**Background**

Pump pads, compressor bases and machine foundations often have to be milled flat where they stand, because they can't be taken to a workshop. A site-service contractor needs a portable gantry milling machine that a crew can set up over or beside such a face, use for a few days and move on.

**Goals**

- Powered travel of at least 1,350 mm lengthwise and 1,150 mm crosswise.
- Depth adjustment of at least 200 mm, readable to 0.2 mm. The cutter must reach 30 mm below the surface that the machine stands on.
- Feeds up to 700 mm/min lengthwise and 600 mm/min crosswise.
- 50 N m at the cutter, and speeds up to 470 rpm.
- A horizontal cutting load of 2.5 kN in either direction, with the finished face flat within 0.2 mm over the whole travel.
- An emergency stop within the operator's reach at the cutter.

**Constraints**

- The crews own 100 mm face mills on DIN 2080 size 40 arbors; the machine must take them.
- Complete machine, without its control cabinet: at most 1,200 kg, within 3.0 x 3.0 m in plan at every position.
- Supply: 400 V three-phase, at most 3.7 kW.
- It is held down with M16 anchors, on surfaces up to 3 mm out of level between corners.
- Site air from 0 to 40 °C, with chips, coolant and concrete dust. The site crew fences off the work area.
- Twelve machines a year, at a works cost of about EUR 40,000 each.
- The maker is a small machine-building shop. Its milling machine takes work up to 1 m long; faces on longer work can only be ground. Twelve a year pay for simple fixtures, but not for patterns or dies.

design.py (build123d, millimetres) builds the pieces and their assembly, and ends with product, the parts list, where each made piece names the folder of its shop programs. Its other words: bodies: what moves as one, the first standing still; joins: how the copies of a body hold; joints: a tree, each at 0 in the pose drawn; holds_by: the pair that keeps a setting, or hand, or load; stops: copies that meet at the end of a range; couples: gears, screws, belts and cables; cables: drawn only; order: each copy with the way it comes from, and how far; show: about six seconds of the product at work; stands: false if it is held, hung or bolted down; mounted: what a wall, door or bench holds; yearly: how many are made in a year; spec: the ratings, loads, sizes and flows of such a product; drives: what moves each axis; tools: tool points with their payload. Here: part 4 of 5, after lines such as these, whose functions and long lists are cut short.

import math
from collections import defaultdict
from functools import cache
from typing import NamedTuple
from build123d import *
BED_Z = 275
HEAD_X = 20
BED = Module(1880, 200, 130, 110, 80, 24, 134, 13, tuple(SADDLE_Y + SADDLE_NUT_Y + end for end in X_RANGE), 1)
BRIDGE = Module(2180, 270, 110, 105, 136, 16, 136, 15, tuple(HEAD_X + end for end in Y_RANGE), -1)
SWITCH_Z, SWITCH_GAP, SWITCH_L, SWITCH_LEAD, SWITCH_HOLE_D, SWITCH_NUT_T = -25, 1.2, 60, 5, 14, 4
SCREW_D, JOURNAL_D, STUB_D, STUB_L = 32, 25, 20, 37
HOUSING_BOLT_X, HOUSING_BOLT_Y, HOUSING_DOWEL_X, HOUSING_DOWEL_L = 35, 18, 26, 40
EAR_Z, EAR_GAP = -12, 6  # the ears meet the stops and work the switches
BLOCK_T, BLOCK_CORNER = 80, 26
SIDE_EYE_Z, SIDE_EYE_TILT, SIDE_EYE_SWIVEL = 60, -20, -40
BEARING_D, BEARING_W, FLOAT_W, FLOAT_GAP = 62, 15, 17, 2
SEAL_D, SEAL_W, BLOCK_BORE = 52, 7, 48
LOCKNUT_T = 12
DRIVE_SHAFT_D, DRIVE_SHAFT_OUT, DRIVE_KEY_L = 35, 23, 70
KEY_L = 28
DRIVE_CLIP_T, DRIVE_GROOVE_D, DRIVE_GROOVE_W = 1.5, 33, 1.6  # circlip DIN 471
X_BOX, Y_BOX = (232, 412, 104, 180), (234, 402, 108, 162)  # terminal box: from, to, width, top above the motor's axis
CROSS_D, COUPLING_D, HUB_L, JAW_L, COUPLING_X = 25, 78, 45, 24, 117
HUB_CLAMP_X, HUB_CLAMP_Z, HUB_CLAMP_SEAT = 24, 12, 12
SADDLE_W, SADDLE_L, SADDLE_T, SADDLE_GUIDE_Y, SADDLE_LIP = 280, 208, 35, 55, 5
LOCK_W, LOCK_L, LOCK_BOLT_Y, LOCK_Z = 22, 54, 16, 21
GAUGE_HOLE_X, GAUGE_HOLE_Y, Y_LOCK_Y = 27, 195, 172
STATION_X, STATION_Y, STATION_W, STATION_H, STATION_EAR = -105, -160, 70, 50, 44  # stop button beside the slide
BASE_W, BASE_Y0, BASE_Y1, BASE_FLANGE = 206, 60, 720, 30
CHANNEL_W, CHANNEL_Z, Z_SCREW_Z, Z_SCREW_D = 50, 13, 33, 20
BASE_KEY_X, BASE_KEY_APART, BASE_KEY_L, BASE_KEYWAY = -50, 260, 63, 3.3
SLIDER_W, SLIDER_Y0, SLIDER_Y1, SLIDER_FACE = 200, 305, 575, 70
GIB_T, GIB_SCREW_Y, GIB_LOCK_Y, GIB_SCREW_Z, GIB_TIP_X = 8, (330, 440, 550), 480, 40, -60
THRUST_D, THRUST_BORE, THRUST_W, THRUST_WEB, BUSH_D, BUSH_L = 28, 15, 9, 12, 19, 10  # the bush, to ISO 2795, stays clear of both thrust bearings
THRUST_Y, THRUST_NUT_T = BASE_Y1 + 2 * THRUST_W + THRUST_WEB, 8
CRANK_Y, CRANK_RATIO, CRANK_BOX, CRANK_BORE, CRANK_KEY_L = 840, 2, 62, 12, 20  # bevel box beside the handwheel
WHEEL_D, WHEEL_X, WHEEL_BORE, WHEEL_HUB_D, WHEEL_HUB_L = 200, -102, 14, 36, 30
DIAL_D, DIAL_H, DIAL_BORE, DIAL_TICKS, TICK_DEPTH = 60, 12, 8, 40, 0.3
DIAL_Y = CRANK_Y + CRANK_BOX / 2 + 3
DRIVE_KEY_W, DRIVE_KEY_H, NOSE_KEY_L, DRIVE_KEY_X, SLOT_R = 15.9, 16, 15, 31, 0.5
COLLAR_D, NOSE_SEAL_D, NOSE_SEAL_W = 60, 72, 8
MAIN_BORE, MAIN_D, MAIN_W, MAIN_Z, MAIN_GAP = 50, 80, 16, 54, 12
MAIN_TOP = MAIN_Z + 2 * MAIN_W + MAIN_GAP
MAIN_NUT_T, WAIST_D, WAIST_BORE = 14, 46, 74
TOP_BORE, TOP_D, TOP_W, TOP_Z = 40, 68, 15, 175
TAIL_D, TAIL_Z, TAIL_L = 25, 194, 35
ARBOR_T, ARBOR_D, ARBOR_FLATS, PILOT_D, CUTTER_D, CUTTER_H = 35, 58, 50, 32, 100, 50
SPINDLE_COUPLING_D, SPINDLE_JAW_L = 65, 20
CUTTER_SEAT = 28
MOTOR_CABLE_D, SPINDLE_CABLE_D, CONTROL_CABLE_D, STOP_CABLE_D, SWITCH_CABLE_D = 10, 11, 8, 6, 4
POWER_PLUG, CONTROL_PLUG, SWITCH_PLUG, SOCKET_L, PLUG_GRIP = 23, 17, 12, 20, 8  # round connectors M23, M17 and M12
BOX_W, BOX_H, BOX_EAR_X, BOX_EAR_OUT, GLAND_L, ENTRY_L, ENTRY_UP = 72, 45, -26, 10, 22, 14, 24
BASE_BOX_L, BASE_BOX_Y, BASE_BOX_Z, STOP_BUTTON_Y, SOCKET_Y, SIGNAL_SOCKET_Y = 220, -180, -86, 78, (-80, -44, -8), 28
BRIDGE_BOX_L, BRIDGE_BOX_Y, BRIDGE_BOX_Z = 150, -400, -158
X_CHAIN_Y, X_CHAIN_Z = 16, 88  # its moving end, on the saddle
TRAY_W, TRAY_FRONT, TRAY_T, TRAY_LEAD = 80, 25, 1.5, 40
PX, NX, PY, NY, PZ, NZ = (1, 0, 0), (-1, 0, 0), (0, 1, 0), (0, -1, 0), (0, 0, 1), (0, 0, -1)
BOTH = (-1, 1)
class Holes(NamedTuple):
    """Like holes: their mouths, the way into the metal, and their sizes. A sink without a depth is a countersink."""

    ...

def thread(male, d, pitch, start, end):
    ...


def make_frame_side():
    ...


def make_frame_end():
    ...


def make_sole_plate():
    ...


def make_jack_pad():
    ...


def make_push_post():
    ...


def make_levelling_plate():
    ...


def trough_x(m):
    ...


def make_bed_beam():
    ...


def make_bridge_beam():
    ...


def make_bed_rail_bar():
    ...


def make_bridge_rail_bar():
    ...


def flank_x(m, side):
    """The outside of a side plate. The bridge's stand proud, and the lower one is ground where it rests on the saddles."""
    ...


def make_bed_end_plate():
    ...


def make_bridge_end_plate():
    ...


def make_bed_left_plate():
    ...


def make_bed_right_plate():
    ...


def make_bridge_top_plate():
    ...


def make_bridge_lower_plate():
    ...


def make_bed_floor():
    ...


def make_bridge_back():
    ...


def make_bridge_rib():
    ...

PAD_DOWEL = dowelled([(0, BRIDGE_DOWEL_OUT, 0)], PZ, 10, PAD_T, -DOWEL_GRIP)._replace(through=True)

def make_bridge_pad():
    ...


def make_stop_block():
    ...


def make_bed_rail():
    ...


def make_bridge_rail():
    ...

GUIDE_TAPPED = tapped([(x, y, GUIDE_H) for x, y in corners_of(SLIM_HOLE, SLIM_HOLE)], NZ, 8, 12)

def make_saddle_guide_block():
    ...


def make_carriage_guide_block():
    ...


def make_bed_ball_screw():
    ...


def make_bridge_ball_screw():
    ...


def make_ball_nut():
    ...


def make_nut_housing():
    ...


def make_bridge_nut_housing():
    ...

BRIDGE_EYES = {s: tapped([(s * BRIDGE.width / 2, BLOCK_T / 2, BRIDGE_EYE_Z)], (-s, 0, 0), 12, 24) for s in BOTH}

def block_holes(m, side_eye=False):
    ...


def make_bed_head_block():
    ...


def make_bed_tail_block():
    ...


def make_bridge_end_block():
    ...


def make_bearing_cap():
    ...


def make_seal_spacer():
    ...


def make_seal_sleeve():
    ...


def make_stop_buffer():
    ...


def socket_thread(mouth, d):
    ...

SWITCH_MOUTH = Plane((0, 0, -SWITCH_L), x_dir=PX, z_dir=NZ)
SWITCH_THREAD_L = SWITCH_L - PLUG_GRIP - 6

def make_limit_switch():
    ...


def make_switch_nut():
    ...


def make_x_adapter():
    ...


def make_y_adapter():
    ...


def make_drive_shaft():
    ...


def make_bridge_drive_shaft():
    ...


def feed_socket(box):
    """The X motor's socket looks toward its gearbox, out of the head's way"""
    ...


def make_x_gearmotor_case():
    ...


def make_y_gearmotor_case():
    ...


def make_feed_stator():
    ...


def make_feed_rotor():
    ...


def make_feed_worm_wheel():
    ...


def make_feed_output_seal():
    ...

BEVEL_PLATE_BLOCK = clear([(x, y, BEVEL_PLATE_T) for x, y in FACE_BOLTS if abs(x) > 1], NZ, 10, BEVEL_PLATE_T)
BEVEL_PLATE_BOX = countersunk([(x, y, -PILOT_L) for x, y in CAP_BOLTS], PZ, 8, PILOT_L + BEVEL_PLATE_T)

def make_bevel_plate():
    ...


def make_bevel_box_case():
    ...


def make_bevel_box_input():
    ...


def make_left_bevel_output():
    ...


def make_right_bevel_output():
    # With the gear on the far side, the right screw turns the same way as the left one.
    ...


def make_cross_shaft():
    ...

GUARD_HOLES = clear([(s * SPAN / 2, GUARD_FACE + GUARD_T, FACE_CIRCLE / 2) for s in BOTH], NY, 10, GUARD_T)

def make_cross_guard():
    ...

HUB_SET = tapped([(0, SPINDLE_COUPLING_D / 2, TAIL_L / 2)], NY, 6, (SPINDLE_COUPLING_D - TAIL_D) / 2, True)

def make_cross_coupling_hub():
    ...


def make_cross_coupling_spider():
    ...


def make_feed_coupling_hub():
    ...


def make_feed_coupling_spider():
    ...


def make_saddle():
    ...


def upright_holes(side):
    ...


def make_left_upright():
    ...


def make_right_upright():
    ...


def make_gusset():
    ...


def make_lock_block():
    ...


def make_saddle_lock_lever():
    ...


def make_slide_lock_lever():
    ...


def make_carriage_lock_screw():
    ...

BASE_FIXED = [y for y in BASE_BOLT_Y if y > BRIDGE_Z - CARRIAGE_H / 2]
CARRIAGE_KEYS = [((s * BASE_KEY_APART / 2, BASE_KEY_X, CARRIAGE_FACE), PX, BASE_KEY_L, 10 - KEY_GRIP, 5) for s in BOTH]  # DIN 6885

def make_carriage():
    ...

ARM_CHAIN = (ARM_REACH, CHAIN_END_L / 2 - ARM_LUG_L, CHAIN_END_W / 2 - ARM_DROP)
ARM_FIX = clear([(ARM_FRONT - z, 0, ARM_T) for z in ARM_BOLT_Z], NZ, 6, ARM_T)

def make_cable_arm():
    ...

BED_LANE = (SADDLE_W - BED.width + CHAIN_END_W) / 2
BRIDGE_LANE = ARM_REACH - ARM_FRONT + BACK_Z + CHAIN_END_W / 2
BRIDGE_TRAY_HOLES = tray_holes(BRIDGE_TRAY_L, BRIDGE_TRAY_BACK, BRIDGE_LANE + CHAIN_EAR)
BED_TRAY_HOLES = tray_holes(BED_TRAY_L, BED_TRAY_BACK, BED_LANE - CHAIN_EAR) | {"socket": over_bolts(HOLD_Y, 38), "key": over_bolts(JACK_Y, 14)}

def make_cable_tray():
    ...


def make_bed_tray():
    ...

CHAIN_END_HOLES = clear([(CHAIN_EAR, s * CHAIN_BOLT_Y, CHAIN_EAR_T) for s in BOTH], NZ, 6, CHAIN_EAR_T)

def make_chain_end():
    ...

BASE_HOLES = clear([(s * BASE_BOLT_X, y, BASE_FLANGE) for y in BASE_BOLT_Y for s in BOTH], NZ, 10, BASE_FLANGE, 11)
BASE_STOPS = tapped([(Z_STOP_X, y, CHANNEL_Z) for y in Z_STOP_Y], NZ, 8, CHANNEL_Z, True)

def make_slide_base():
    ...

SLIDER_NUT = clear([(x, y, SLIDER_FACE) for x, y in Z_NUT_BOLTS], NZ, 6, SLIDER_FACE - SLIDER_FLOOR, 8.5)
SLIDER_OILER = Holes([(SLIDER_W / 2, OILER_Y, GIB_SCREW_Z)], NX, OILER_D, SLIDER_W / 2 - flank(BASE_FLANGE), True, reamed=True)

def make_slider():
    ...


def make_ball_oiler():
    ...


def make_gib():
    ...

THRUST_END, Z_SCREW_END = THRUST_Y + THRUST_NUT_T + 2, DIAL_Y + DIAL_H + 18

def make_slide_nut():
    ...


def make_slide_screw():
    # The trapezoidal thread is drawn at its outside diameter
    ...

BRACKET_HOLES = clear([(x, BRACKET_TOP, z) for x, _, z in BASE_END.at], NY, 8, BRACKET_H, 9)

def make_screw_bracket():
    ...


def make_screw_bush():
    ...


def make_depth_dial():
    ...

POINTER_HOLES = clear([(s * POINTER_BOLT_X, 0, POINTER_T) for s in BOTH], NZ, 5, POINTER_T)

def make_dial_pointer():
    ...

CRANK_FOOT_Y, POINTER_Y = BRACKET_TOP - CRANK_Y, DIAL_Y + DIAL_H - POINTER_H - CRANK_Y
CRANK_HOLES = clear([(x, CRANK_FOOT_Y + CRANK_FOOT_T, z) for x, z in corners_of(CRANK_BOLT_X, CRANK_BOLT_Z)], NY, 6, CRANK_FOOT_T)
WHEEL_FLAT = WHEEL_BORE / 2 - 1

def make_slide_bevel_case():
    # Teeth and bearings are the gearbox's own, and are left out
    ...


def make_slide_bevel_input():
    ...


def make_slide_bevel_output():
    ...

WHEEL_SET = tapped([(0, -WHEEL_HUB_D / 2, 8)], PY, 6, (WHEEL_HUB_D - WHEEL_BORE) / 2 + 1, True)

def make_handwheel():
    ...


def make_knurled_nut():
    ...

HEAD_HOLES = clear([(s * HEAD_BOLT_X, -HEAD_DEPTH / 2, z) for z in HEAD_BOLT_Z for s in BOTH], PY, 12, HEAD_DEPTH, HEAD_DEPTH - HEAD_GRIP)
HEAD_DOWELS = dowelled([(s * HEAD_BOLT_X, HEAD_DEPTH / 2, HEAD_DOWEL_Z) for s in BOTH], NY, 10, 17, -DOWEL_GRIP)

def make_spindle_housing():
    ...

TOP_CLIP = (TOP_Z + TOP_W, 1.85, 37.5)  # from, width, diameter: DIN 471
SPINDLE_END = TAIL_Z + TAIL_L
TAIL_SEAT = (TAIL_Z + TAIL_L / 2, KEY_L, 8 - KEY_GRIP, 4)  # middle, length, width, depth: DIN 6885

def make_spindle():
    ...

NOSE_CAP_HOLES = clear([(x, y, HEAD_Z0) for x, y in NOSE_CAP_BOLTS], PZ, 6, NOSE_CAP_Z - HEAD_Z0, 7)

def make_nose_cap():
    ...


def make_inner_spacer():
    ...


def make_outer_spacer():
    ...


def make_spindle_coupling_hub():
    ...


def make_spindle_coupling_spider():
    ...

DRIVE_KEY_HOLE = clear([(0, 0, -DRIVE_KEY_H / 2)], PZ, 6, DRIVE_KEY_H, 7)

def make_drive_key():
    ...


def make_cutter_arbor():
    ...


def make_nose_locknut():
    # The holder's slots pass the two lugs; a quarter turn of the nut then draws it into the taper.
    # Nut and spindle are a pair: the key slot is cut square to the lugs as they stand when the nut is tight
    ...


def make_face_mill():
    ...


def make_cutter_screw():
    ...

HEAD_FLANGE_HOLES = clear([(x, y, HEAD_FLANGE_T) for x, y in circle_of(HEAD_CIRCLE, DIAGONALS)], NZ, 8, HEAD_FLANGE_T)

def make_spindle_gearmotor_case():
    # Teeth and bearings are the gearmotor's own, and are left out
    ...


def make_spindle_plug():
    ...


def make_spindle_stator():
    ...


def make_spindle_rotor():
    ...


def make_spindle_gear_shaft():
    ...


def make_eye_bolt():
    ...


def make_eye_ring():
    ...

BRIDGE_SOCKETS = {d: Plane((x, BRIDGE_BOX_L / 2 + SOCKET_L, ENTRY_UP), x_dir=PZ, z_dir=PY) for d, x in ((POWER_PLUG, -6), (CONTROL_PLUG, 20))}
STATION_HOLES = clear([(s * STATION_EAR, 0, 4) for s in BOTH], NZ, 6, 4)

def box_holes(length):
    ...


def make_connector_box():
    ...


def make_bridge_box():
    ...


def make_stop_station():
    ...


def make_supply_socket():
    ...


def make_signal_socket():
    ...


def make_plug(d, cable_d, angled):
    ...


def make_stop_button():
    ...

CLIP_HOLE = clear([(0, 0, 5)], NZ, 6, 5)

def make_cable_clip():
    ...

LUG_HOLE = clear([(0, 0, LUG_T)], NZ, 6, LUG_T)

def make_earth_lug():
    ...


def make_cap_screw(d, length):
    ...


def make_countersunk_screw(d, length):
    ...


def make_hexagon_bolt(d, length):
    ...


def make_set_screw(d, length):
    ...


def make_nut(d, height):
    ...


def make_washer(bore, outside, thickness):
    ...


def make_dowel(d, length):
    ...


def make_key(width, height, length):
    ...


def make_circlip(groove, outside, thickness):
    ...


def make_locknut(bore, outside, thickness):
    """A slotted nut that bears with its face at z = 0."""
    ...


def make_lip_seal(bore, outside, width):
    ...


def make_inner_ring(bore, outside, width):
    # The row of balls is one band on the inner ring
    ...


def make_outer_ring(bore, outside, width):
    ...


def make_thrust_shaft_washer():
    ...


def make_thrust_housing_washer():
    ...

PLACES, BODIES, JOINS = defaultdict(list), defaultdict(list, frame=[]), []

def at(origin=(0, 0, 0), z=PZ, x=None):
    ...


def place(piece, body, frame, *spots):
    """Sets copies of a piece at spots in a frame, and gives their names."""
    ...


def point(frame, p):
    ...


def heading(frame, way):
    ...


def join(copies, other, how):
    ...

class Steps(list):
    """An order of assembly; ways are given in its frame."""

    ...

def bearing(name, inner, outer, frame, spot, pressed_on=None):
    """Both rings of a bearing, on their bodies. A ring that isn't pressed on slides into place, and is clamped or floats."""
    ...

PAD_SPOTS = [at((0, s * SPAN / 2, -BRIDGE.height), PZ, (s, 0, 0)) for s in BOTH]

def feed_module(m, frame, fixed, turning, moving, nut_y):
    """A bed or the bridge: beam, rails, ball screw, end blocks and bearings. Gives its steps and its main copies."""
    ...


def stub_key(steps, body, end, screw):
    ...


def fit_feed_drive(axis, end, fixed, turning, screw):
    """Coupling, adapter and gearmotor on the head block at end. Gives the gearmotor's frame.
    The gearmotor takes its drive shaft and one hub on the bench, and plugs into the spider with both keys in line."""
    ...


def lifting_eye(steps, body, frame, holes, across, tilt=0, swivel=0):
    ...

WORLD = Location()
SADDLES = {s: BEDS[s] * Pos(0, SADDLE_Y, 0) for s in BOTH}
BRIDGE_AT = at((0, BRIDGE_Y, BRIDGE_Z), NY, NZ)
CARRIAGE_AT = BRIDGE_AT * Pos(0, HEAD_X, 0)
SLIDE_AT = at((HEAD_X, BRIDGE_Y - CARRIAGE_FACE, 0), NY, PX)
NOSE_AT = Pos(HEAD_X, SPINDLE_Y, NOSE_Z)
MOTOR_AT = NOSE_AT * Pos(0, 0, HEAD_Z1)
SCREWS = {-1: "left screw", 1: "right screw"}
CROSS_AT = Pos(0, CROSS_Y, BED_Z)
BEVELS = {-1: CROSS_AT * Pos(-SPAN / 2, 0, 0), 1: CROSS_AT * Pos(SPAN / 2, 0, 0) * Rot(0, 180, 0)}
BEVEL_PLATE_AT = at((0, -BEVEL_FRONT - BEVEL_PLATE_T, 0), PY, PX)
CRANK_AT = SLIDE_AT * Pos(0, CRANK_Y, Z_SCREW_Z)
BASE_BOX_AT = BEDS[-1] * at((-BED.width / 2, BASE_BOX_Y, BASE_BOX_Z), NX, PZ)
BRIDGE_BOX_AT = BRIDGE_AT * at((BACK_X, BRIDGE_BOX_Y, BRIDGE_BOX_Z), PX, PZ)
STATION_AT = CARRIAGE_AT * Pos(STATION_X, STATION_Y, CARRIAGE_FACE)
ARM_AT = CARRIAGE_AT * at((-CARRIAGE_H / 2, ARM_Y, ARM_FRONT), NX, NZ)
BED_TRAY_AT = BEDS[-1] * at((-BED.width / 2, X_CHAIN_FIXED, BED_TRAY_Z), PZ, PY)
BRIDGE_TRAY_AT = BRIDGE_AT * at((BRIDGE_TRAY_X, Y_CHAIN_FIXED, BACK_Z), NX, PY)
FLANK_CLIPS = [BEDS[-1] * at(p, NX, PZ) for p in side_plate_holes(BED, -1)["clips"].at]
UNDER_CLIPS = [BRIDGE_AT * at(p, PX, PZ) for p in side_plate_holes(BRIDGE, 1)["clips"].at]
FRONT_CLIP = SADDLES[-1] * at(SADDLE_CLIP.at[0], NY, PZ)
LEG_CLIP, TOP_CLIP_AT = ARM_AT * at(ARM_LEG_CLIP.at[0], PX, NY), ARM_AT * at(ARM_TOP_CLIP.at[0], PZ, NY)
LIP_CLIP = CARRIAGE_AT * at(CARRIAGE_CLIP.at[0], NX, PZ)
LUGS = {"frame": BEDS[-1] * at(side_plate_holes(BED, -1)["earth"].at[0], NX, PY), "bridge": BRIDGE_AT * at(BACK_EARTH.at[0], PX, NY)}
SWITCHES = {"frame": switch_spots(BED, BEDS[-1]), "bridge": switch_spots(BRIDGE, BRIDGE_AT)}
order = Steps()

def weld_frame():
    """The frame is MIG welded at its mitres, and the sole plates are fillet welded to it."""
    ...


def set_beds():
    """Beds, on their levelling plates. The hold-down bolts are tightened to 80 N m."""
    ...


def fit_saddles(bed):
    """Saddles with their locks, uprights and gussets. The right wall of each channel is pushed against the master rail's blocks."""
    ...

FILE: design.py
def fit_bridge():
    """The bridge, with the carriage on it."""
    steps, bridge = feed_module(BRIDGE, BRIDGE_AT, "bridge", "y screw", "carriage", HEAD_X)
    steps.put(place("Carriage lock screw", "carriage", CARRIAGE_AT, at((-BRIDGE.width / 2 - 0.2, Y_LOCK_Y, LOCK_Z), NX)), NX, 80)
    for spot, pad in zip(PAD_SPOTS, bridge["under"]):
        steps.put(join(place("Bridge dowel", "bridge", BRIDGE_AT * spot, *PAD_DOWEL.mouths(15)), [pad], "press"), NZ, 30)
    order.put_group("bridge", steps, NY, 100)
    for s, saddle in SADDLES.items():
        order.screws("Upright screw", "bridge", saddle, upright_holes(s)["bridge"])
    return bridge


def fit_cross_drive(bed):
    """Cross drive: both bevel boxes and the shaft go on as one."""
    cross = Steps()
    shaft = cross.put(place("Cross shaft", "cross shaft", CROSS_AT))
    for s, box in BEVELS.items():
        side, way = "Left" if s < 0 else "Right", (s, 0, 0)
        stub_key(order, SCREWS[s], bed[s]["ends"][1], bed[s]["screw"])
        hubs = [box * at((COUPLING_X, 0, 0), PX, PY), box * at((COUPLING_X + 2 * HUB_L + JAW_L, 0, 0), NX, NY)]
        outer, inner = place("Cross coupling hub", "cross shaft", WORLD, *hubs)
        cross.put([outer, inner] + place("Cross coupling spider", "cross shaft", hubs[0], Pos(0, 0, HUB_L)), way, 60)
        aside = Steps()
        output = place(side + " bevel output", "cross shaft", box)
        aside.put(place(side + " bevel case", "frame", box) + place(side + " bevel input", SCREWS[s], box) + output)
        aside.put(place("Bevel plate", "frame", box, BEVEL_PLATE_AT), NY, 30)
        aside.screws("Bevel box screw", "frame", box * BEVEL_PLATE_AT, BEVEL_PLATE_BOX)
        cross.put_group(side.lower() + " bevel box", aside, way, 60)
        join([inner], shaft, "clamp")
        join([outer], output, "clamp")
        for hub in hubs:
            cross.screws("Clamp screw", "cross shaft", hub, Holes([(HUB_CLAMP_X, HUB_CLAMP_SEAT, HUB_CLAMP_Z)], NY, 8, 30))
    order.put_group("cross drive", cross, PY, 60)
    for box in BEVELS.values():
        for seat in BEVEL_PLATE_BLOCK.seats():
            spot = box * BEVEL_PLATE_AT * seat
            order.put(place("Bevel plate screw", "frame", spot), path=[(0, 31, 0), (0, 0, math.copysign(90, spot.position.Z - BED_Z))])
    for half, way in ((CROSS_AT * Rot(0, 180, 0), NZ), (CROSS_AT, PZ)):
        order.put(place("Cross guard", "frame", half), way, 100)
        order.screws("Guard screw", "frame", half, GUARD_HOLES)


def fit_slide():
    """Vertical slide. Two keys stand it square to the bridge."""
    keys = place("Slide base key", "carriage", CARRIAGE_AT, *[Pos(x, y, z - depth) for (x, y, z), *_, depth in CARRIAGE_KEYS])
    order.put(join(keys, ["Carriage-1"], "press"), NY, 20)
    order.put(place("Slide base", "carriage", SLIDE_AT), NY, 30)
    order.screws("Slide base screw", "carriage", SLIDE_AT, BASE_HOLES._replace(at=[p for p in BASE_HOLES.at if p[1] in BASE_FIXED]))
    z_stops = order.screws("Slide stop screw", "carriage", SLIDE_AT, BASE_STOPS, 50)
    z_screw, z_nut = place("Slide screw", "z screw", SLIDE_AT), place("Slide nut", "head", SLIDE_AT)
    order.put(z_screw + z_nut, NY, 80)
    slider = order.put(place("Slider", "head", SLIDE_AT), PZ, 520)
    order.put(join(place("Ball oiler", "head", SLIDE_AT, *SLIDER_OILER.mouths()), slider, "press"), PX, 20)
    order.screws("Slide nut screw", "head", SLIDE_AT, SLIDER_NUT)
    on_screw = lambda y, way=PY: at((0, y, Z_SCREW_Z), way, PX)
    thrust = lambda spot: place("Thrust shaft washer", "z screw", SLIDE_AT, spot) + place("Thrust housing washer", "carriage", SLIDE_AT, spot)
    order.put(thrust(on_screw(BASE_Y1)), PZ, 100)
    aside = Steps(SLIDE_AT)
    bracket = aside.put(place("Screw bracket", "carriage", SLIDE_AT))
    aside.put(join(place("Screw bush", "carriage", SLIDE_AT, on_screw(BASE_Y1 + THRUST_W + (THRUST_WEB - BUSH_L) / 2)), bracket, "press"), PY, 30)
    order.put_group("screw bracket", aside, PZ, 100)
    order.screws("Bracket screw", "carriage", SLIDE_AT, BRACKET_HOLES, 100)
    order.put(thrust(on_screw(THRUST_Y, NY)), PZ, 180)
    order.put(place("Thrust locknut", "z screw", SLIDE_AT, on_screw(THRUST_Y)), PZ, 170)
    order.put(join(place("Slide key", "z screw", CRANK_AT, at((0, 0, CRANK_BORE / 2 - 2.5), PZ, PY)), z_screw, "press"), NY, 15)
    parts = (("Slide bevel case", "carriage"), ("Slide bevel input", "handwheel"), ("Slide bevel output", "z screw"))
    order.put([copy for piece, body in parts for copy in place(piece, body, CRANK_AT)], PZ, 170)
    order.screws("Crank screw", "carriage", CRANK_AT, CRANK_HOLES, 130)
    pointer = CRANK_AT * at((0, POINTER_Y, -CRANK_BOX / 2), NZ, NX)
    order.put_on("Dial pointer", "carriage", pointer)
    order.screws("Pointer screw", "carriage", pointer, POINTER_HOLES, 20)
    order.put(place("Depth dial", "z screw", SLIDE_AT, on_screw(DIAL_Y)), PZ, 50)
    order.put(place("Dial locknut", "z screw", SLIDE_AT, on_screw(DIAL_Y + DIAL_H)), PZ, 30)
    wheel = CRANK_AT * at((WHEEL_X, 0, 0), NX, NZ)
    order.put_on("Handwheel", "handwheel", wheel, 40)
    order.put(place("Handwheel set screw", "handwheel", wheel, *WHEEL_SET.mouths(WHEEL_HUB_D / 2 - WHEEL_FLAT - 8)), PZ, 20)
    order.put(place("Gib", "head", SLIDE_AT), NZ, 280)
    gib_tip = lambda y, length: at((GIB_TIP_X - length, y, GIB_SCREW_Z), NX, PY)
    order.put(place("Gib screw", "head", SLIDE_AT, *[gib_tip(y, 50) for y in GIB_SCREW_Y]), NX, 50)
    order.put(place("Gib nut", "head", SLIDE_AT, *[gib_tip(y, SLIDER_W / 2 + GIB_TIP_X) for y in GIB_SCREW_Y]), NX, 20)
    order.put(place("Slide lock lever", "head", SLIDE_AT, gib_tip(GIB_LOCK_Y, 0)), NX, 50)
    return z_screw, z_nut, z_stops


def fit_head():
    """The spindle is built up in a clean place, and goes into its housing from below."""
    head, aside = Steps(), Steps()
    housing = head.put(place("Spindle housing", "head", NOSE_AT))
    head.put(join(place("Head dowel", "head", NOSE_AT, *HEAD_DOWELS.mouths(16)), housing, "press"), PY, 30)
    spindle = aside.put(place("Spindle", "spindle", NOSE_AT))
    cap = aside.put(place("Nose cap", "head", NOSE_AT), PZ, 210)
    aside.put(join(place("Nose seal", "head", NOSE_AT, Pos(0, 0, MAIN_Z - NOSE_SEAL_W - 1)), cap, "press"), PZ, 180)
    aside.put(bearing("Main bearing", "spindle", "head", NOSE_AT, Pos(0, 0, MAIN_Z), spindle), PZ, 170)
    aside.put(place("Inner spacer", "spindle", NOSE_AT, Pos(0, 0, MAIN_Z + MAIN_W)), PZ, 160)
    aside.put(place("Outer spacer", "head", NOSE_AT, Pos(0, 0, MAIN_Z + MAIN_W)), PZ, 160)
    aside.put(bearing("Main bearing", "spindle", "head", NOSE_AT, Pos(0, 0, MAIN_TOP - MAIN_W), spindle), PZ, 150)
    aside.put(place("Spindle locknut", "spindle", NOSE_AT, Pos(0, 0, MAIN_TOP)), PZ, 130)
    aside.put(bearing("Top bearing", "spindle", "head", NOSE_AT, Pos(0, 0, TOP_Z), spindle), PZ, 70)
    aside.put(join(place("Spindle circlip", "spindle", NOSE_AT, Pos(0, 0, TOP_CLIP[0])), spindle, "snap"), PZ, 50)
    aside.put(join(place("Spindle key", "spindle", NOSE_AT, at((0, TAIL_D / 2 - TAIL_SEAT[3], TAIL_SEAT[0]), PY, PZ)), spindle, "press"), PY, 15)

    def hub_on(steps, spot, way):
        steps.put(place("Spindle coupling hub", "spindle", NOSE_AT, spot), way, 50)
        steps.put(place("Coupling set screw", "spindle", NOSE_AT * spot, *HUB_SET.mouths((SPINDLE_COUPLING_D - TAIL_D) / 2 - 3 - 8)), PY, 30)

    hub_on(aside, Pos(0, 0, TAIL_Z), PZ)
    aside.put(place("Spindle coupling spider", "spindle", NOSE_AT, Pos(0, 0, SPINDLE_END)), PZ, 30)
    head.put_group("spindle", aside, NZ, 270)
    head.screws("Nose cap screw", "head", NOSE_AT, NOSE_CAP_HOLES)
    for x in (-DRIVE_KEY_X, DRIVE_KEY_X):
        head.put(place("Drive key", "spindle", NOSE_AT, Pos(x, 0, 0)), NZ, 20)
        head.screws("Drive key screw", "spindle", NOSE_AT * Pos(x, 0, 0), DRIVE_KEY_HOLE, 30)
    order.put_group("head", head, NY, 50)
    order.screws("Head screw", "head", NOSE_AT, HEAD_HOLES, 230)
    aside = Steps()
    aside.put(place("Nose locknut", "spindle", NOSE_AT))
    aside.put(place("Cutter arbor", "spindle", NOSE_AT), NZ, 120, turn={"at": point(NOSE_AT, (0, 0, 0)), "axis": PZ, "angle": 90})
    order.put_group("arbor", aside, NZ, 110)
    order.put(place("Face mill", "spindle", NOSE_AT, Pos(0, 0, -ARBOR_T)), NZ, 40)
    order.put(place("Cutter screw", "spindle", NOSE_AT, at((0, 0, -ARBOR_T - CUTTER_SEAT), NZ)), NZ, 60)
    aside = Steps()
    parts = (("Spindle gearmotor case", "head"), ("Spindle motor stator", "head"), ("Spindle motor rotor", "spindle rotor"), ("Spindle gear shaft", "spindle"), ("Spindle plug", "head"))
    aside.put([copy for piece, body in parts for copy in place(piece, body, MOTOR_AT)])
    hub_on(aside, at((0, 0, SPINDLE_END + SPINDLE_JAW_L + TAIL_L), NZ, NX), NZ)
    order.put_group("spindle gearmotor", aside, PZ, 80)
    for seat in HEAD_FLANGE_HOLES.seats():
        order.put(place("Spindle gearbox bolt", "head", MOTOR_AT, seat), path=[(0, 0, 26), (math.copysign(100, seat.position.X), 0, 0)])


def fit_eyes(bed, bridge):
    """Lifting eyes: two on top of each bed and of the bridge, and two that can be moved."""
    lifting_eye(order, "frame", bed[-1]["ends"][0], block_holes(BED, True)["top eye"], PX)
    lifting_eye(order, "frame", bed[-1]["ends"][0], block_holes(BED, True)["side eye"], PZ, SIDE_EYE_TILT, SIDE_EYE_SWIVEL)
    lifting_eye(order, "frame", bed[-1]["ends"][1], block_holes(BED)["top eye"], PX)
    lifting_eye(order, "bridge", SADDLES[-1], upright_holes(-1)["eye"], PZ)
    for end in bed[1]["ends"]:
        lifting_eye(order, "frame", end, block_holes(BED)["top eye"], PX)
    for s, end in zip(BOTH, bridge["ends"]):
        lifting_eye(order, "bridge", end, BRIDGE_EYES[s], PY)


def chain_end(body, spot, screw="Chain screw"):
    order.put_on("Chain end", body, spot)
    order.screws(screw, body, spot, CHAIN_END_HOLES, 30)

def fit_wiring():
    """Limit switches, boxes, trays, the ends of the energy chains, earth lugs, clips and plugs."""
    for body, m in (("frame", BED), ("bridge", BRIDGE)):
        out = abs(flank_x(m, -m.master)) - trough_x(m) + EAR_GAP - SWITCH_GAP
        for spot in SWITCHES[body]:
            order.put(place("Limit switch", body, spot), heading(spot, NZ), 50)
            order.put_on("Switch nut", body, spot * at((0, 0, -out), NZ), 30)
            order.put_on("Switch plug", body, spot * Location(SWITCH_MOUTH))
    fittings = (("Connector box", [Location()]), ("Supply socket", [Pos(0, y, BOX_H) for y in SOCKET_Y]), ("Signal socket", [Pos(0, SIGNAL_SOCKET_Y, BOX_H)]), ("Stop button", [Pos(0, STOP_BUTTON_Y, BOX_H)]))
    order.put([copy for piece, spots in fittings for copy in place(piece, "frame", BASE_BOX_AT, *spots)], NX, 30)
    order.screws("Box screw", "frame", BASE_BOX_AT, box_holes(BASE_BOX_L), 15)
    order.put_on("Bridge box", "bridge", BRIDGE_BOX_AT)
    order.screws("Box screw", "bridge", BRIDGE_BOX_AT, box_holes(BRIDGE_BOX_L), 15)
    order.put(place("Stop station", "carriage", STATION_AT) + place("Head stop button", "carriage", STATION_AT, Pos(0, 0, STATION_H)), NY, 30)
    order.screws("Box screw", "carriage", STATION_AT, STATION_HOLES, 15)
    order.put(place("Cable arm", "carriage", ARM_AT), PY, 80)
    order.screws("Arm screw", "carriage", ARM_AT, ARM_FIX, 20)
    trays = (("Bed tray", "frame", BED_TRAY_AT, BED_TRAY_HOLES, BED_LANE, NY), ("Cable tray", "bridge", BRIDGE_TRAY_AT, BRIDGE_TRAY_HOLES, BRIDGE_LANE, PY))
    for piece, body, frame, holes, lane, ear in trays:
        order.put(place(piece, body, frame), heading(frame, PY), 100)
        order.screws("Tray screw", body, frame, holes["back"], 30)
        chain_end(body, frame * at((0, lane, TRAY_T), PZ, ear))
        order.put(place("Chain nut", body, frame, *[at((x, y, 0), NZ) for x, y, _ in holes["chain"].at]), NZ, 15)
    chain_end("bridge", SADDLES[-1] * at((-SADDLE_W / 2, X_CHAIN_Y, X_CHAIN_Z), NX, NZ))
    chain_end("carriage", ARM_AT * at(ARM_CHAIN, PX, PZ), "Box screw")
    for body, spot in LUGS.items():
        order.put_on("Earth lug", body, spot)
        order.screws("Earth screw", body, spot, LUG_HOLE, 20)
    for body, spots in (("frame", FLANK_CLIPS), ("bridge", [FRONT_CLIP, *UNDER_CLIPS]), ("carriage", [LEG_CLIP, TOP_CLIP_AT, LIP_CLIP])):
        for spot in spots:
            order.put_on("Cable clip", body, spot)
            order.screws("Clip screw", body, spot, CLIP_HOLE, 30)
    for piece, body, spot in PLUGS.values():
        order.put_on(piece, body, spot, 15)


weld_frame()
bed = set_beds()
fit_saddles(bed)
bridge = fit_bridge()
fit_cross_drive(bed)
X_GEAR_AT = fit_feed_drive("X", bed[-1]["ends"][0], "frame", "left screw", bed[-1]["screw"])
Y_GEAR_AT = fit_feed_drive("Y", bridge["ends"][0], "bridge", "y screw", bridge["screw"])
z_screw, z_nut, z_stops = fit_slide()
fit_head()
fit_eyes(bed, bridge)
PLUGS = {
    "x motor": ("Motor plug", "frame", X_GEAR_AT * Location(feed_socket(X_BOX))),
    "y motor": ("Motor plug", "bridge", Y_GEAR_AT * Location(feed_socket(Y_BOX))),
    "spindle": ("Power plug", "bridge", BRIDGE_BOX_AT * Location(BRIDGE_SOCKETS[POWER_PLUG])),
    "control": ("Control plug", "bridge", BRIDGE_BOX_AT * Location(BRIDGE_SOCKETS[CONTROL_PLUG])),
}
fit_wiring()

if __name__ == "__main__":
    assembly = Compound(children=[
        *[spot * make_frame_side() for spot in PLACES["Frame side"]],  # Frame side
        *[spot * make_frame_end() for spot in PLACES["Frame end"]],  # Frame end
        *[spot * make_sole_plate() for spot in PLACES["Sole plate"]],  # Sole plate
        *[spot * make_push_post() for spot in PLACES["Push post"]],  # Push post
        *[spot * make_levelling_plate() for spot in PLACES["Levelling plate"]],  # Levelling plate
        *[spot * make_bed_beam() for spot in PLACES["Bed beam"]],  # Bed beam
        *[spot * make_bridge_beam() for spot in PLACES["Bridge beam"]],  # Bridge beam
        *[spot * make_bed_rail_bar() for spot in PLACES["Bed rail bar"]],  # Bed rail bar
        *[spot * make_bridge_rail_bar() for spot in PLACES["Bridge rail bar"]],  # Bridge rail bar
        *[spot * make_bed_end_plate() for spot in PLACES["Bed end plate"]],  # Bed end plate
        *[spot * make_bridge_end_plate() for spot in PLACES["Bridge end plate"]],  # Bridge end plate
        *[spot * make_bed_left_plate() for spot in PLACES["Bed left plate"]],  # Bed left plate
        *[spot * make_bed_right_plate() for spot in PLACES["Bed right plate"]],  # Bed right plate
        *[spot * make_bridge_top_plate() for spot in PLACES["Bridge top plate"]],  # Bridge top plate
        *[spot * make_bridge_lower_plate() for spot in PLACES["Bridge lower plate"]],  # Bridge lower plate
        *[spot * make_bed_floor() for spot in PLACES["Bed floor"]],  # Bed floor
        *[spot * make_bridge_back() for spot in PLACES["Bridge back"]],  # Bridge back
        *[spot * make_bridge_rib() for spot in PLACES["Bridge rib"]],  # Bridge rib
        *[spot * make_bridge_pad() for spot in PLACES["Bridge pad"]],  # Bridge pad
        *[spot * make_stop_block() for spot in PLACES["Stop block"]],  # Stop block
        *[spot * make_bed_head_block() for spot in PLACES["Bed head block"]],  # Bed head block
        *[spot * make_bed_tail_block() for spot in PLACES["Bed tail block"]],  # Bed tail block
        *[spot * make_bridge_end_block() for spot in PLACES["Bridge end block"]],  # Bridge end block
        *[spot * make_nut_housing() for spot in PLACES["Nut housing"]],  # Nut housing
        *[spot * make_bridge_nut_housing() for spot in PLACES["Bridge nut housing"]],  # Bridge nut housing
        *[spot * make_bearing_cap() for spot in PLACES["Bearing cap"]],  # Bearing cap
        *[spot * make_seal_spacer() for spot in PLACES["Seal spacer"]],  # Seal spacer
        *[spot * make_seal_sleeve() for spot in PLACES["Seal sleeve"]],  # Seal sleeve
        *[spot * make_x_adapter() for spot in PLACES["X adapter"]],  # X adapter
        *[spot * make_y_adapter() for spot in PLACES["Y adapter"]],  # Y adapter
        *[spot * make_drive_shaft() for spot in PLACES["Drive shaft"]],  # Drive shaft
        *[spot * make_bridge_drive_shaft() for spot in PLACES["Bridge drive shaft"]],  # Bridge drive shaft
        *[spot * make_bevel_plate() for spot in PLACES["Bevel plate"]],  # Bevel plate
        *[spot * make_cross_shaft() for spot in PLACES["Cross shaft"]],  # Cross shaft
        *[spot * make_cross_guard() for spot in PLACES["Cross guard"]],  # Cross guard
        *[spot * make_saddle() for spot in PLACES["Saddle"]],  # Saddle
        *[spot * make_left_upright() for spot in PLACES["Left upright"]],  # Left upright
        *[spot * make_right_upright() for spot in PLACES["Right upright"]],  # Right upright
        *[spot * make_gusset() for spot in PLACES["Gusset"]],  # Gusset
        *[spot * make_lock_block() for spot in PLACES["Lock block"]],  # Lock block
        *[spot * make_carriage() for spot in PLACES["Carriage"]],  # Carriage
        *[spot * make_cable_arm() for spot in PLACES["Cable arm"]],  # Cable arm
        *[spot * make_cable_tray() for spot in PLACES["Cable tray"]],  # Cable tray
        *[spot * make_bed_tray() for spot in PLACES["Bed tray"]],  # Bed tray
        *[spot * make_slide_base() for spot in PLACES["Slide base"]],  # Slide base
        *[spot * make_slider() for spot in PLACES["Slider"]],  # Slider
        *[spot * make_gib() for spot in PLACES["Gib"]],  # Gib
        *[spot * make_screw_bracket() for spot in PLACES["Screw bracket"]],  # Screw bracket
        *[spot * make_depth_dial() for spot in PLACES["Depth dial"]],  # Depth dial
        *[spot * make_dial_pointer() for spot in PLACES["Dial pointer"]],  # Dial pointer
        *[spot * make_spindle_housing() for spot in PLACES["Spindle housing"]],  # Spindle housing
        *[spot * make_spindle() for spot in PLACES["Spindle"]],  # Spindle
        *[spot * make_nose_cap() for spot in PLACES["Nose cap"]],  # Nose cap
        *[spot * make_inner_spacer() for spot in PLACES["Inner spacer"]],  # Inner spacer
        *[spot * make_outer_spacer() for spot in PLACES["Outer spacer"]],  # Outer spacer
        *[spot * make_jack_pad() for spot in PLACES["Jack pad"]],  # Jack pad
        *[spot * make_bed_rail() for spot in PLACES["Bed rail"]],  # Bed rail
        *[spot * make_bridge_rail() for spot in PLACES["Bridge rail"]],  # Bridge rail
        *[spot * make_saddle_guide_block() for spot in PLACES["Saddle guide block"]],  # Saddle guide block
        *[spot * make_carriage_guide_block() for spot in PLACES["Carriage guide block"]],  # Carriage guide block
        *[spot * make_bed_ball_screw() for spot in PLACES["Bed ball screw"]],  # Bed ball screw
        *[spot * make_ball_nut() for spot in PLACES["Bed ball nut"]],  # Bed ball nut
        *[spot * make_bridge_ball_screw() for spot in PLACES["Bridge ball screw"]],  # Bridge ball screw
        *[spot * make_ball_nut() for spot in PLACES["Bridge ball nut"]],  # Bridge ball nut
        *[spot * make_inner_ring(JOURNAL_D, BEARING_D, BEARING_W) for spot in PLACES["Screw bearing inner ring"]],  # Screw bearing inner ring
        *[spot * make_outer_ring(JOURNAL_D, BEARING_D, BEARING_W) for spot in PLACES["Screw bearing outer ring"]],  # Screw bearing outer ring
        *[spot * make_inner_ring(JOURNAL_D, BEARING_D, FLOAT_W) for spot in PLACES["Tail bearing inner ring"]],  # Tail bearing inner ring
        *[spot * make_outer_ring(JOURNAL_D, BEARING_D, FLOAT_W) for spot in PLACES["Tail bearing outer ring"]],  # Tail bearing outer ring
        *[spot * make_inner_ring(MAIN_BORE, MAIN_D, MAIN_W) for spot in PLACES["Main bearing inner ring"]],  # Main bearing inner ring
        *[spot * make_outer_ring(MAIN_BORE, MAIN_D, MAIN_W) for spot in PLACES["Main bearing outer ring"]],  # Main bearing outer ring
        *[spot * make_inner_ring(TOP_BORE, TOP_D, TOP_W) for spot in PLACES["Top bearing inner ring"]],  # Top bearing inner ring
        *[spot * make_outer_ring(TOP_BORE, TOP_D, TOP_W) for spot in PLACES["Top bearing outer ring"]],  # Top bearing outer ring
        *[spot * make_thrust_shaft_washer() for spot in PLACES["Thrust shaft washer"]],  # Thrust shaft washer
        *[spot * make_thrust_housing_washer() for spot in PLACES["Thrust housing washer"]],  # Thrust housing washer
        *[spot * make_screw_bush() for spot in PLACES["Screw bush"]],  # Screw bush
        *[spot * make_lip_seal(SCREW_D, SEAL_D, SEAL_W) for spot in PLACES["Screw seal"]],  # Screw seal
        *[spot * make_lip_seal(JOURNAL_D, SEAL_D, SEAL_W) for spot in PLACES["Tail seal"]],  # Tail seal
        *[spot * make_lip_seal(COLLAR_D, NOSE_SEAL_D, NOSE_SEAL_W) for spot in PLACES["Nose seal"]],  # Nose seal
        *[spot * make_locknut(JOURNAL_D, 38, LOCKNUT_T) for spot in PLACES["Screw locknut"]],  # Screw locknut
        *[spot * make_locknut(MAIN_BORE, 70, MAIN_NUT_T) for spot in PLACES["Spindle locknut"]],  # Spindle locknut
        *[spot * make_locknut(THRUST_BORE, 25, THRUST_NUT_T) for spot in PLACES["Thrust locknut"]],  # Thrust locknut
        *[spot * make_circlip(23.9, 31, 1.2) for spot in PLACES["Tail circlip"]],  # Tail circlip
        *[spot * make_circlip(TOP_CLIP[2], 48, 1.75) for spot in PLACES["Spindle circlip"]],  # Spindle circlip
        *[spot * make_circlip(DRIVE_GROOVE_D, 41, DRIVE_CLIP_T) for spot in PLACES["Drive circlip"]],  # Drive circlip
        *[spot * make_stop_buffer() for spot in PLACES["Stop buffer"]],  # Stop buffer
        *[spot * make_limit_switch() for spot in PLACES["Limit switch"]],  # Limit switch
        *[spot * make_switch_nut() for spot in PLACES["Switch nut"]],  # Switch nut
        *[spot * make_x_gearmotor_case() for spot in PLACES["X gearmotor case"]],  # X gearmotor case
        *[spot * make_feed_stator() for spot in PLACES["X motor stator"]],  # X motor stator
        *[spot * make_feed_rotor() for spot in PLACES["X motor rotor"]],  # X motor rotor
        *[spot * make_feed_worm_wheel() for spot in PLACES["X worm wheel"]],  # X worm wheel
        *[spot * make_feed_output_seal() for spot in PLACES["X gearbox seal"]],  # X gearbox seal
        *[spot * make_y_gearmotor_case() for spot in PLACES["Y gearmotor case"]],  # Y gearmotor case
        *[spot * make_feed_stator() for spot in PLACES["Y motor stator"]],  # Y motor stator
        *[spot * make_feed_rotor() for spot in PLACES["Y motor rotor"]],  # Y motor rotor
        *[spot * make_feed_worm_wheel() for spot in PLACES["Y worm wheel"]],  # Y worm wheel
        *[spot * make_feed_output_seal() for spot in PLACES["Y gearbox seal"]],  # Y gearbox seal
        *[spot * make_bevel_box_case() for spot in PLACES["Left bevel case"]],  # Left bevel case
        *[spot * make_bevel_box_input() for spot in PLACES["Left bevel input"]],  # Left bevel input
        *[spot * make_left_bevel_output() for spot in PLACES["Left bevel output"]],  # Left bevel output
        *[spot * make_bevel_box_case() for spot in PLACES["Right bevel case"]],  # Right bevel case
        *[spot * make_bevel_box_input() for spot in PLACES["Right bevel input"]],  # Right bevel input
        *[spot * make_right_bevel_output() for spot in PLACES["Right bevel output"]],  # Right bevel output
        *[spot * make_cross_coupling_hub() for spot in PLACES["Cross coupling hub"]],  # Cross coupling hub
        *[spot * make_cross_coupling_spider() for spot in PLACES["Cross coupling spider"]],  # Cross coupling spider
        *[spot * make_feed_coupling_hub() for spot in PLACES["Feed coupling hub"]],  # Feed coupling hub
        *[spot * make_feed_coupling_spider() for spot in PLACES["Feed coupling spider"]],  # Feed coupling spider
        *[spot * make_spindle_coupling_hub() for spot in PLACES["Spindle coupling hub"]],  # Spindle coupling hub
        *[spot * make_spindle_coupling_spider() for spot in PLACES["Spindle coupling spider"]],  # Spindle coupling spider
        *[spot * make_spindle_gearmotor_case() for spot in PLACES["Spindle gearmotor case"]],  # Spindle gearmotor case
        *[spot * make_spindle_stator() for spot in PLACES["Spindle motor stator"]],  # Spindle motor stator
        *[spot * make_spindle_rotor() for spot in PLACES["Spindle motor rotor"]],  # Spindle motor rotor
        *[spot * make_spindle_gear_shaft() for spot in PLACES["Spindle gear shaft"]],  # Spindle gear shaft
        *[spot * make_spindle_plug() for spot in PLACES["Spindle plug"]],  # Spindle plug
        *[spot * make_slide_screw() for spot in PLACES["Slide screw"]],  # Slide screw
        *[spot * make_slide_nut() for spot in PLACES["Slide nut"]],  # Slide nut
        *[spot * make_slide_bevel_case() for spot in PLACES["Slide bevel case"]],  # Slide bevel case
        *[spot * make_slide_bevel_input() for spot in PLACES["Slide bevel input"]],  # Slide bevel input
        *[spot * make_slide_bevel_output() for spot in PLACES["Slide bevel output"]],  # Slide bevel output
        *[spot * make_handwheel() for spot in PLACES["Handwheel"]],  # Handwheel
        *[spot * make_ball_oiler() for spot in PLACES["Ball oiler"]],  # Ball oiler
        *[spot * make_saddle_lock_lever() for spot in PLACES["Saddle lock lever"]],  # Saddle lock lever
        *[spot * make_slide_lock_lever() for spot in PLACES["Slide lock lever"]],  # Slide lock lever
        *[spot * make_carriage_lock_screw() for spot in PLACES["Carriage lock screw"]],  # Carriage lock screw
        *[spot * make_drive_key() for spot in PLACES["Drive key"]],  # Drive key
        *[spot * make_cutter_arbor() for spot in PLACES["Cutter arbor"]],  # Cutter arbor
        *[spot * make_nose_locknut() for spot in PLACES["Nose locknut"]],  # Nose locknut
        *[spot * make_face_mill() for spot in PLACES["Face mill"]],  # Face mill
        *[spot * make_cutter_screw() for spot in PLACES["Cutter screw"]],  # Cutter screw
        *[spot * make_eye_bolt() for spot in PLACES["Eye bolt"]],  # Eye bolt
        *[spot * make_eye_ring() for spot in PLACES["Eye ring"]],  # Eye ring
        *[spot * make_connector_box() for spot in PLACES["Connector box"]],  # Connector box
        *[spot * make_supply_socket() for spot in PLACES["Supply socket"]],  # Supply socket
        *[spot * make_signal_socket() for spot in PLACES["Signal socket"]],  # Signal socket
        *[spot * make_stop_button() for spot in PLACES["Stop button"]],  # Stop button
        *[spot * make_bridge_box() for spot in PLACES["Bridge box"]],  # Bridge box
        *[spot * make_stop_station() for spot in PLACES["Stop station"]],  # Stop station
        *[spot * make_stop_button() for spot in PLACES["Head stop button"]],  # Head stop button
        *[spot * make_chain_end() for spot in PLACES["Chain end"]],  # Chain end
        *[spot * make_plug(POWER_PLUG, MOTOR_CABLE_D, True) for spot in PLACES["Motor plug"]],  # Motor plug
        *[spot * make_plug(POWER_PLUG, SPINDLE_CABLE_D, False) for spot in PLACES["Power plug"]],  # Power plug
        *[spot * make_plug(CONTROL_PLUG, CONTROL_CABLE_D, False) for spot in PLACES["Control plug"]],  # Control plug
        *[spot * make_plug(SWITCH_PLUG, SWITCH_CABLE_D, True) for spot in PLACES["Switch plug"]],  # Switch plug
        *[spot * make_cable_clip() for spot in PLACES["Cable clip"]],  # Cable clip
        *[spot * make_earth_lug() for spot in PLACES["Earth lug"]],  # Earth lug
        *[spot * make_key(6, 6, KEY_L) for spot in PLACES["Stub key"]],  # Stub key
        *[spot * make_key(10, 8, DRIVE_KEY_L) for spot in PLACES["Gearbox key"]],  # Gearbox key
        *[spot * make_key(8, 7, KEY_L) for spot in PLACES["Spindle key"]],  # Spindle key
        *[spot * make_key(10, 8, BASE_KEY_L) for spot in PLACES["Slide base key"]],  # Slide base key
        *[spot * make_key(4, 4, CRANK_KEY_L) for spot in PLACES["Slide key"]],  # Slide key
        *[spot * make_countersunk_screw(8, 30) for spot in PLACES["Post screw"]],  # Post screw
        *[spot * make_set_screw(10, 45) for spot in PLACES["Push screw"]],  # Push screw
        *[spot * make_set_screw(16, 30) for spot in PLACES["Jack screw"]],  # Jack screw
        *[spot * make_hexagon_bolt(16, 50) for spot in PLACES["Hold-down bolt"]],  # Hold-down bolt
        *[spot * make_cap_screw(12, 25) for spot in PLACES["Bed screw"]],  # Bed screw
        *[spot * make_cap_screw(8, 25) for spot in PLACES["Rail screw"]],  # Rail screw
        *[spot * make_cap_screw(10, 70) for spot in PLACES["Block screw"]],  # Block screw
        *[spot * make_cap_screw(8, 30) for spot in PLACES["Cap screw"]],  # Cap screw
        *[spot * make_cap_screw(8, 25) for spot in PLACES["Nut screw"]],  # Nut screw
        *[spot * make_cap_screw(8, 30) for spot in PLACES["Saddle guide screw"]],  # Saddle guide screw
        *[spot * make_cap_screw(10, 35) for spot in PLACES["Saddle nut screw"]],  # Saddle nut screw
        *[spot * make_cap_screw(8, 40) for spot in PLACES["Lock block screw"]],  # Lock block screw
        *[spot * make_cap_screw(12, 50) for spot in PLACES["Upright screw"]],  # Upright screw
        *[spot * make_cap_screw(10, 40) for spot in PLACES["Gusset screw"]],  # Gusset screw
        *[spot * make_cap_screw(10, 50) for spot in PLACES["Toe screw"]],  # Toe screw
        *[spot * make_cap_screw(8, 30) for spot in PLACES["Carriage guide screw"]],  # Carriage guide screw
        *[spot * make_cap_screw(10, 30) for spot in PLACES["Carriage nut screw"]],  # Carriage nut screw
        *[spot * make_countersunk_screw(8, 25) for spot in PLACES["Bevel box screw"]],  # Bevel box screw
        *[spot * make_cap_screw(10, 30) for spot in PLACES["Bevel plate screw"]],  # Bevel plate screw
        *[spot * make_cap_screw(10, 20) for spot in PLACES["Guard screw"]],  # Guard screw
        *[spot * make_cap_screw(8, 30) for spot in PLACES["Clamp screw"]],  # Clamp screw
        *[spot * make_set_screw(6, 8) for spot in PLACES["Handwheel set screw"]],  # Handwheel set screw
        *[spot * make_set_screw(6, 8) for spot in PLACES["Coupling set screw"]],  # Coupling set screw
        *[spot * make_cap_screw(10, 35) for spot in PLACES["Adapter screw"]],  # Adapter screw
        *[spot * make_hexagon_bolt(10, 25) for spot in PLACES["X gearbox bolt"]],  # X gearbox bolt
        *[spot * make_hexagon_bolt(8, 25) for spot in PLACES["Y gearbox bolt"]],  # Y gearbox bolt
        *[spot * make_cap_screw(10, 40) for spot in PLACES["Slide base screw"]],  # Slide base screw
        *[spot * make_cap_screw(8, 12) for spot in PLACES["Slide stop screw"]],  # Slide stop screw
        *[spot * make_cap_screw(8, 35) for spot in PLACES["Bracket screw"]],  # Bracket screw
        *[spot * make_cap_screw(6, 20) for spot in PLACES["Crank screw"]],  # Crank screw
        *[spot * make_cap_screw(5, 8) for spot in PLACES["Pointer screw"]],  # Pointer screw
        *[spot * make_cap_screw(6, 20) for spot in PLACES["Slide nut screw"]],  # Slide nut screw
        *[spot * make_set_screw(8, 50) for spot in PLACES["Gib screw"]],  # Gib screw
        *[spot * make_cap_screw(12, 120) for spot in PLACES["Head screw"]],  # Head screw
        *[spot * make_cap_screw(6, 25) for spot in PLACES["Nose cap screw"]],  # Nose cap screw
        *[spot * make_cap_screw(6, 16) for spot in PLACES["Drive key screw"]],  # Drive key screw
        *[spot * make_hexagon_bolt(8, 25) for spot in PLACES["Spindle gearbox bolt"]],  # Spindle gearbox bolt
        *[spot * make_cap_screw(6, 12) for spot in PLACES["Box screw"]],  # Box screw
        *[spot * make_cap_screw(6, 12) for spot in PLACES["Clip screw"]],  # Clip screw
        *[spot * make_cap_screw(6, 16) for spot in PLACES["Arm screw"]],  # Arm screw
        *[spot * make_cap_screw(6, 10) for spot in PLACES["Tray screw"]],  # Tray screw
        *[spot * make_cap_screw(6, 16) for spot in PLACES["Chain screw"]],  # Chain screw
        *[spot * make_cap_screw(6, 10) for spot in PLACES["Earth screw"]],  # Earth screw
        *[spot * make_nut(8, 4) for spot in PLACES["Gib nut"]],  # Gib nut
        *[spot * make_nut(6, 5.2) for spot in PLACES["Chain nut"]],  # Chain nut
        *[spot * make_knurled_nut() for spot in PLACES["Dial locknut"]],  # Dial locknut
        *[spot * make_washer(17, 30, 3) for spot in PLACES["Hold-down washer"]],  # Hold-down washer
        *[spot * make_dowel(8, 24) for spot in PLACES["Block dowel"]],  # Block dowel
        *[spot * make_dowel(10, 30) for spot in PLACES["Bridge dowel"]],  # Bridge dowel
        *[spot * make_dowel(10, 30) for spot in PLACES["Saddle dowel"]],  # Saddle dowel
        *[spot * make_dowel(10, HOUSING_DOWEL_L) for spot in PLACES["Nut dowel"]],  # Nut dowel
        *[spot * make_dowel(10, 30) for spot in PLACES["Head dowel"]],  # Head dowel
    ])

# ---------------------------------------------------------------- the product

ALUMINIUM, S235, C45 = "aluminium 6061-T6", "mild steel S235", "steel C45"
GREEN, DARK, GREY = "#5c8562 paint", "#3a3a3c paint", "#636463 paint"
BED_SCREW = "ball screw 32 x 5 x 2114, track run out, ends finished, with preloaded flanged nut"
BRIDGE_SCREW = "ball screw 32 x 5 x 2414, track run out, ends finished, with preloaded flanged nut"
SLIDE_SCREW = "lead screw Tr20 x 4, self-locking, end finished, with bronze block nut"
X_GEARMOTOR = "worm gearbox 10:1 with motor 400 V 250 W 1400 rpm, spring brake 24 V, thermistor and M23 socket, hollow shaft 35"
Y_GEARMOTOR = "worm gearbox 12:1 with motor 400 V 250 W 1400 rpm, spring brake 24 V, thermistor and M23 socket, hollow shaft 35"
SPINDLE_GEARMOTOR = "helical gearbox 3.5:1 with motor 400 V 3000 W 1430 rpm, thermistor and latched plug, shaft 25"
LEFT_BEVEL = "spiral bevel gearbox 1:1, hollow input 20, shaft 25, rotation A"
RIGHT_BEVEL = "spiral bevel gearbox 1:1, hollow input 20, shaft 25, rotation B"
CROSS_COUPLING = "backlash-free jaw coupling size 38, clamping hubs, bores 25"
FEED_COUPLING = "flexible jaw coupling size 24, spider 92 Shore A, 35 N m, keyed hubs, bores 20"
SPINDLE_COUPLING = "jaw coupling size 28, keyed hubs, bores 25"
SLIDE_BEVEL = "bevel gearbox 2:1 on a lantern, input 14, hollow output 12"
CONNECTOR_BOX = "connector box IP65 with three keyed M23 sockets 630 V 20 A, a 12-pole M17 signal socket, screened terminals and two-channel stop button"
STOP_STATION = "emergency stop station IP65 24 V with latching two-channel button"


def made(folder, material, finish):
    return {"folder": folder, "material": material, "finish": finish}


def bought(name, finish, grams, threads=(), **more):
    return {"bought": name, "finish": finish, "grams": grams, "threads": list(threads), **more}


def standard(name):
    return {"bought": name}


def plug(name, d, grams):
    return bought(name, "steel", grams, [thread(False, d, 1, (0, 0, 0), (0, 0, -PLUG_GRIP))])


SLIDE_THREADS = [(THRUST_BORE, 1, THRUST_Y - 2, THRUST_END), (DIAL_BORE, 1.25, DIAL_Y + DIAL_H - 2, Z_SCREW_END)]


def screw_thread(m):
    face = -m.length / 2 - BLOCK_T
    return [thread(True, JOURNAL_D, 1.5, (0, face - 1, 0), (0, face + LOCKNUT_T + 3, 0))]


PIECES = {
    "Frame side": made("frame_side", S235, "steel"),
    "Frame end": made("frame_end", S235, "steel"),
    "Sole plate": made("sole_plate", S235, "steel"),
    "Push post": made("push_post", S235, "zinc steel"),
    "Levelling plate": made("levelling_plate", ALUMINIUM, "aluminium"),
    "Bed beam": made("bed_beam", S235, GREEN),
    "Bridge beam": made("bridge_beam", S235, GREEN),
    "Bed rail bar": made("bed_rail_bar", S235, GREEN),
    "Bridge rail bar": made("bridge_rail_bar", S235, GREEN),
    "Bed end plate": made("bed_end_plate", S235, GREEN),
    "Bridge end plate": made("bridge_end_plate", S235, GREEN),
    "Bed left plate": made("bed_left_plate", S235, GREEN),
    "Bed right plate": made("bed_right_plate", S235, GREEN),
    "Bridge top plate": made("bridge_top_plate", S235, GREEN),
    "Bridge lower plate": made("bridge_lower_plate", S235, GREEN),
    "Bed floor": made("bed_floor", S235, GREEN),
    "Bridge back": made("bridge_back", S235, GREEN),
    "Bridge rib": made("bridge_rib", S235, GREEN),
    "Bridge pad": made("bridge_pad", S235, GREEN),
    "Stop block": made("stop_block", S235, GREEN),
    "Bed head block": made("bed_head_block", ALUMINIUM, DARK),
    "Bed tail block": made("bed_tail_block", ALUMINIUM, DARK),
    "Bridge end block": made("bridge_end_block", ALUMINIUM, DARK),
    "Nut housing": made("nut_housing", C45, "blackened steel"),
    "Bridge nut housing": made("bridge_nut_housing", C45, "blackened steel"),
    "Bearing cap": made("bearing_cap", C45, "blackened steel"),
    "Seal spacer": made("seal_spacer", C45, "steel"),
    "Seal sleeve": made("seal_sleeve", C45, "blackened steel"),
    "X adapter": made("x_adapter", ALUMINIUM, "aluminium"),
    "Y adapter": made("y_adapter", ALUMINIUM, "aluminium"),
    "Drive shaft": made("drive_shaft", C45, "steel"),
    "Bridge drive shaft": made("bridge_drive_shaft", C45, "steel"),
    "Bevel plate": made("bevel_plate", ALUMINIUM, "aluminium"),
    "Cross shaft": made("cross_shaft", C45, "steel"),
    "Cross guard": made("cross_guard", S235, "zinc steel"),
    "Saddle": made("saddle", ALUMINIUM, "aluminium"),
    "Left upright": made("left_upright", ALUMINIUM, "aluminium"),
    "Right upright": made("right_upright", ALUMINIUM, "aluminium"),
    "Gusset": made("gusset", ALUMINIUM, "aluminium"),
    "Lock block": made("lock_block", C45, "blackened steel"),
    "Carriage": made("carriage", ALUMINIUM, "aluminium"),
    "Cable arm": made("cable_arm", S235, "zinc steel"),
    "Cable tray": made("cable_tray", S235, "zinc steel"),
    "Bed tray": made("bed_tray", S235, "zinc steel"),
    "Slide base": made("slide_base", C45, "steel"),
    "Slider": made("slider", "cast iron", "blackened steel"),
    "Gib": made("gib", "phosphor bronze", "bronze"),
    "Screw bracket": made("screw_bracket", C45, "blackened steel"),
    "Depth dial": made("depth_dial", ALUMINIUM, "aluminium"),
    "Dial pointer": made("dial_pointer", S235, "blackened steel"),
    "Spindle housing": made("spindle_housing", ALUMINIUM, DARK),
    "Spindle": made("spindle", "case-hardening steel 16MnCr5", "steel"),
    "Nose cap": made("nose_cap", C45, "blackened steel"),
    "Inner spacer": made("inner_spacer", C45, "steel"),
    "Outer spacer": made("outer_spacer", C45, "steel"),
    "Jack pad": bought("hardened thrust pad 28 x 5, 55 HRC", "blackened steel", 24),
    "Bed rail": bought("profile rail size 30 x 1878", "steel", 8400),
    "Bridge rail": bought("profile rail size 30 x 2178, holes at 136", "steel", 9900),
    "Saddle guide block": bought("linear guide block size 30, slim, preloaded, tapped M8", "steel", 780, GUIDE_TAPPED.threads()),
    "Carriage guide block": bought("linear guide block size 30, flanged, preloaded, screwed from below", "steel", 1090),
    "Bed ball screw": bought(BED_SCREW, "steel", 11800, screw_thread(BED)),
    "Bed ball nut": bought(BED_SCREW, "steel", 750),
    "Bridge ball screw": bought(BRIDGE_SCREW, "steel", 13500, screw_thread(BRIDGE)),
    "Bridge ball nut": bought(BRIDGE_SCREW, "steel", 750),
    "Screw bearing inner ring": bought("angular contact ball bearing 25TAC62, 25 x 62 x 15", "steel", 125),
    "Screw bearing outer ring": bought("angular contact ball bearing 25TAC62, 25 x 62 x 15", "steel", 125),
    "Tail bearing inner ring": bought("ball bearing 6305, 25 x 62 x 17", "steel", 115),

    "Tail bearing outer ring": bought("ball bearing 6305, 25 x 62 x 17", "steel", 115),
    "Main bearing inner ring": bought("angular contact ball bearing 7010, 50 x 80 x 16, matched", "steel", 130),
    "Main bearing outer ring": bought("angular contact ball bearing 7010, 50 x 80 x 16, matched", "steel", 130),
    "Top bearing inner ring": bought("ball bearing 6008, 40 x 68 x 15", "steel", 95),
    "Top bearing outer ring": bought("ball bearing 6008, 40 x 68 x 15", "steel", 95),
    "Thrust shaft washer": bought("thrust ball bearing 51102", "steel", 15),
    "Thrust housing washer": bought("thrust ball bearing 51102", "steel", 8),
    "Screw bush": bought("sintered bronze bush 15 x 19 x 10", "bronze", 7, material="sintered bronze"),
    "Screw seal": bought("lip seal 32 x 52 x 7", "black rubber", 15, material="rubber NBR"),
    "Tail seal": bought("lip seal 25 x 52 x 7", "black rubber", 18, material="rubber NBR"),
    "Nose seal": bought("lip seal 60 x 72 x 8", "black rubber", 16, material="rubber NBR"),
    "Screw locknut": bought("self-locking slotted nut M25 x 1.5", "blackened steel", 55, [thread(False, JOURNAL_D, 1.5, (0, 0, 0), (0, 0, LOCKNUT_T))]),
    "Spindle locknut": bought("self-locking slotted nut M50 x 1.5", "blackened steel", 190, [thread(False, MAIN_BORE, 1.5, (0, 0, 0), (0, 0, MAIN_NUT_T))]),
    "Thrust locknut": bought("self-locking slotted nut M15 x 1", "blackened steel", 18, [thread(False, THRUST_BORE, 1, (0, 0, 0), (0, 0, THRUST_NUT_T))]),
    "Tail circlip": bought("circlip DIN 471 25 x 1.2", "blackened steel", 2, material="spring steel"),
    "Spindle circlip": bought("circlip DIN 471 40 x 1.75", "blackened steel", 6, material="spring steel"),
    "Drive circlip": bought("circlip DIN 471 35 x 1.5", "blackened steel", 4, material="spring steel"),
    "Stop buffer": bought("polyurethane buffer plug 14 x 15, 90 Shore A", "black rubber", 2, material="TPU"),
    "Limit switch": bought("inductive limit switch M12 x 1 with M12 socket, flush mounting, 2 mm range, 24 V, normally closed", "steel", 30, [thread(True, 12, 1, (0, 0, -1), (0, 0, -SWITCH_THREAD_L)), socket_thread(SWITCH_MOUTH, SWITCH_PLUG)]),
    "Switch nut": bought("lock nut M12 x 1", "steel", 4, [thread(False, 12, 1, (0, 0, 0), (0, 0, SWITCH_NUT_T))]),
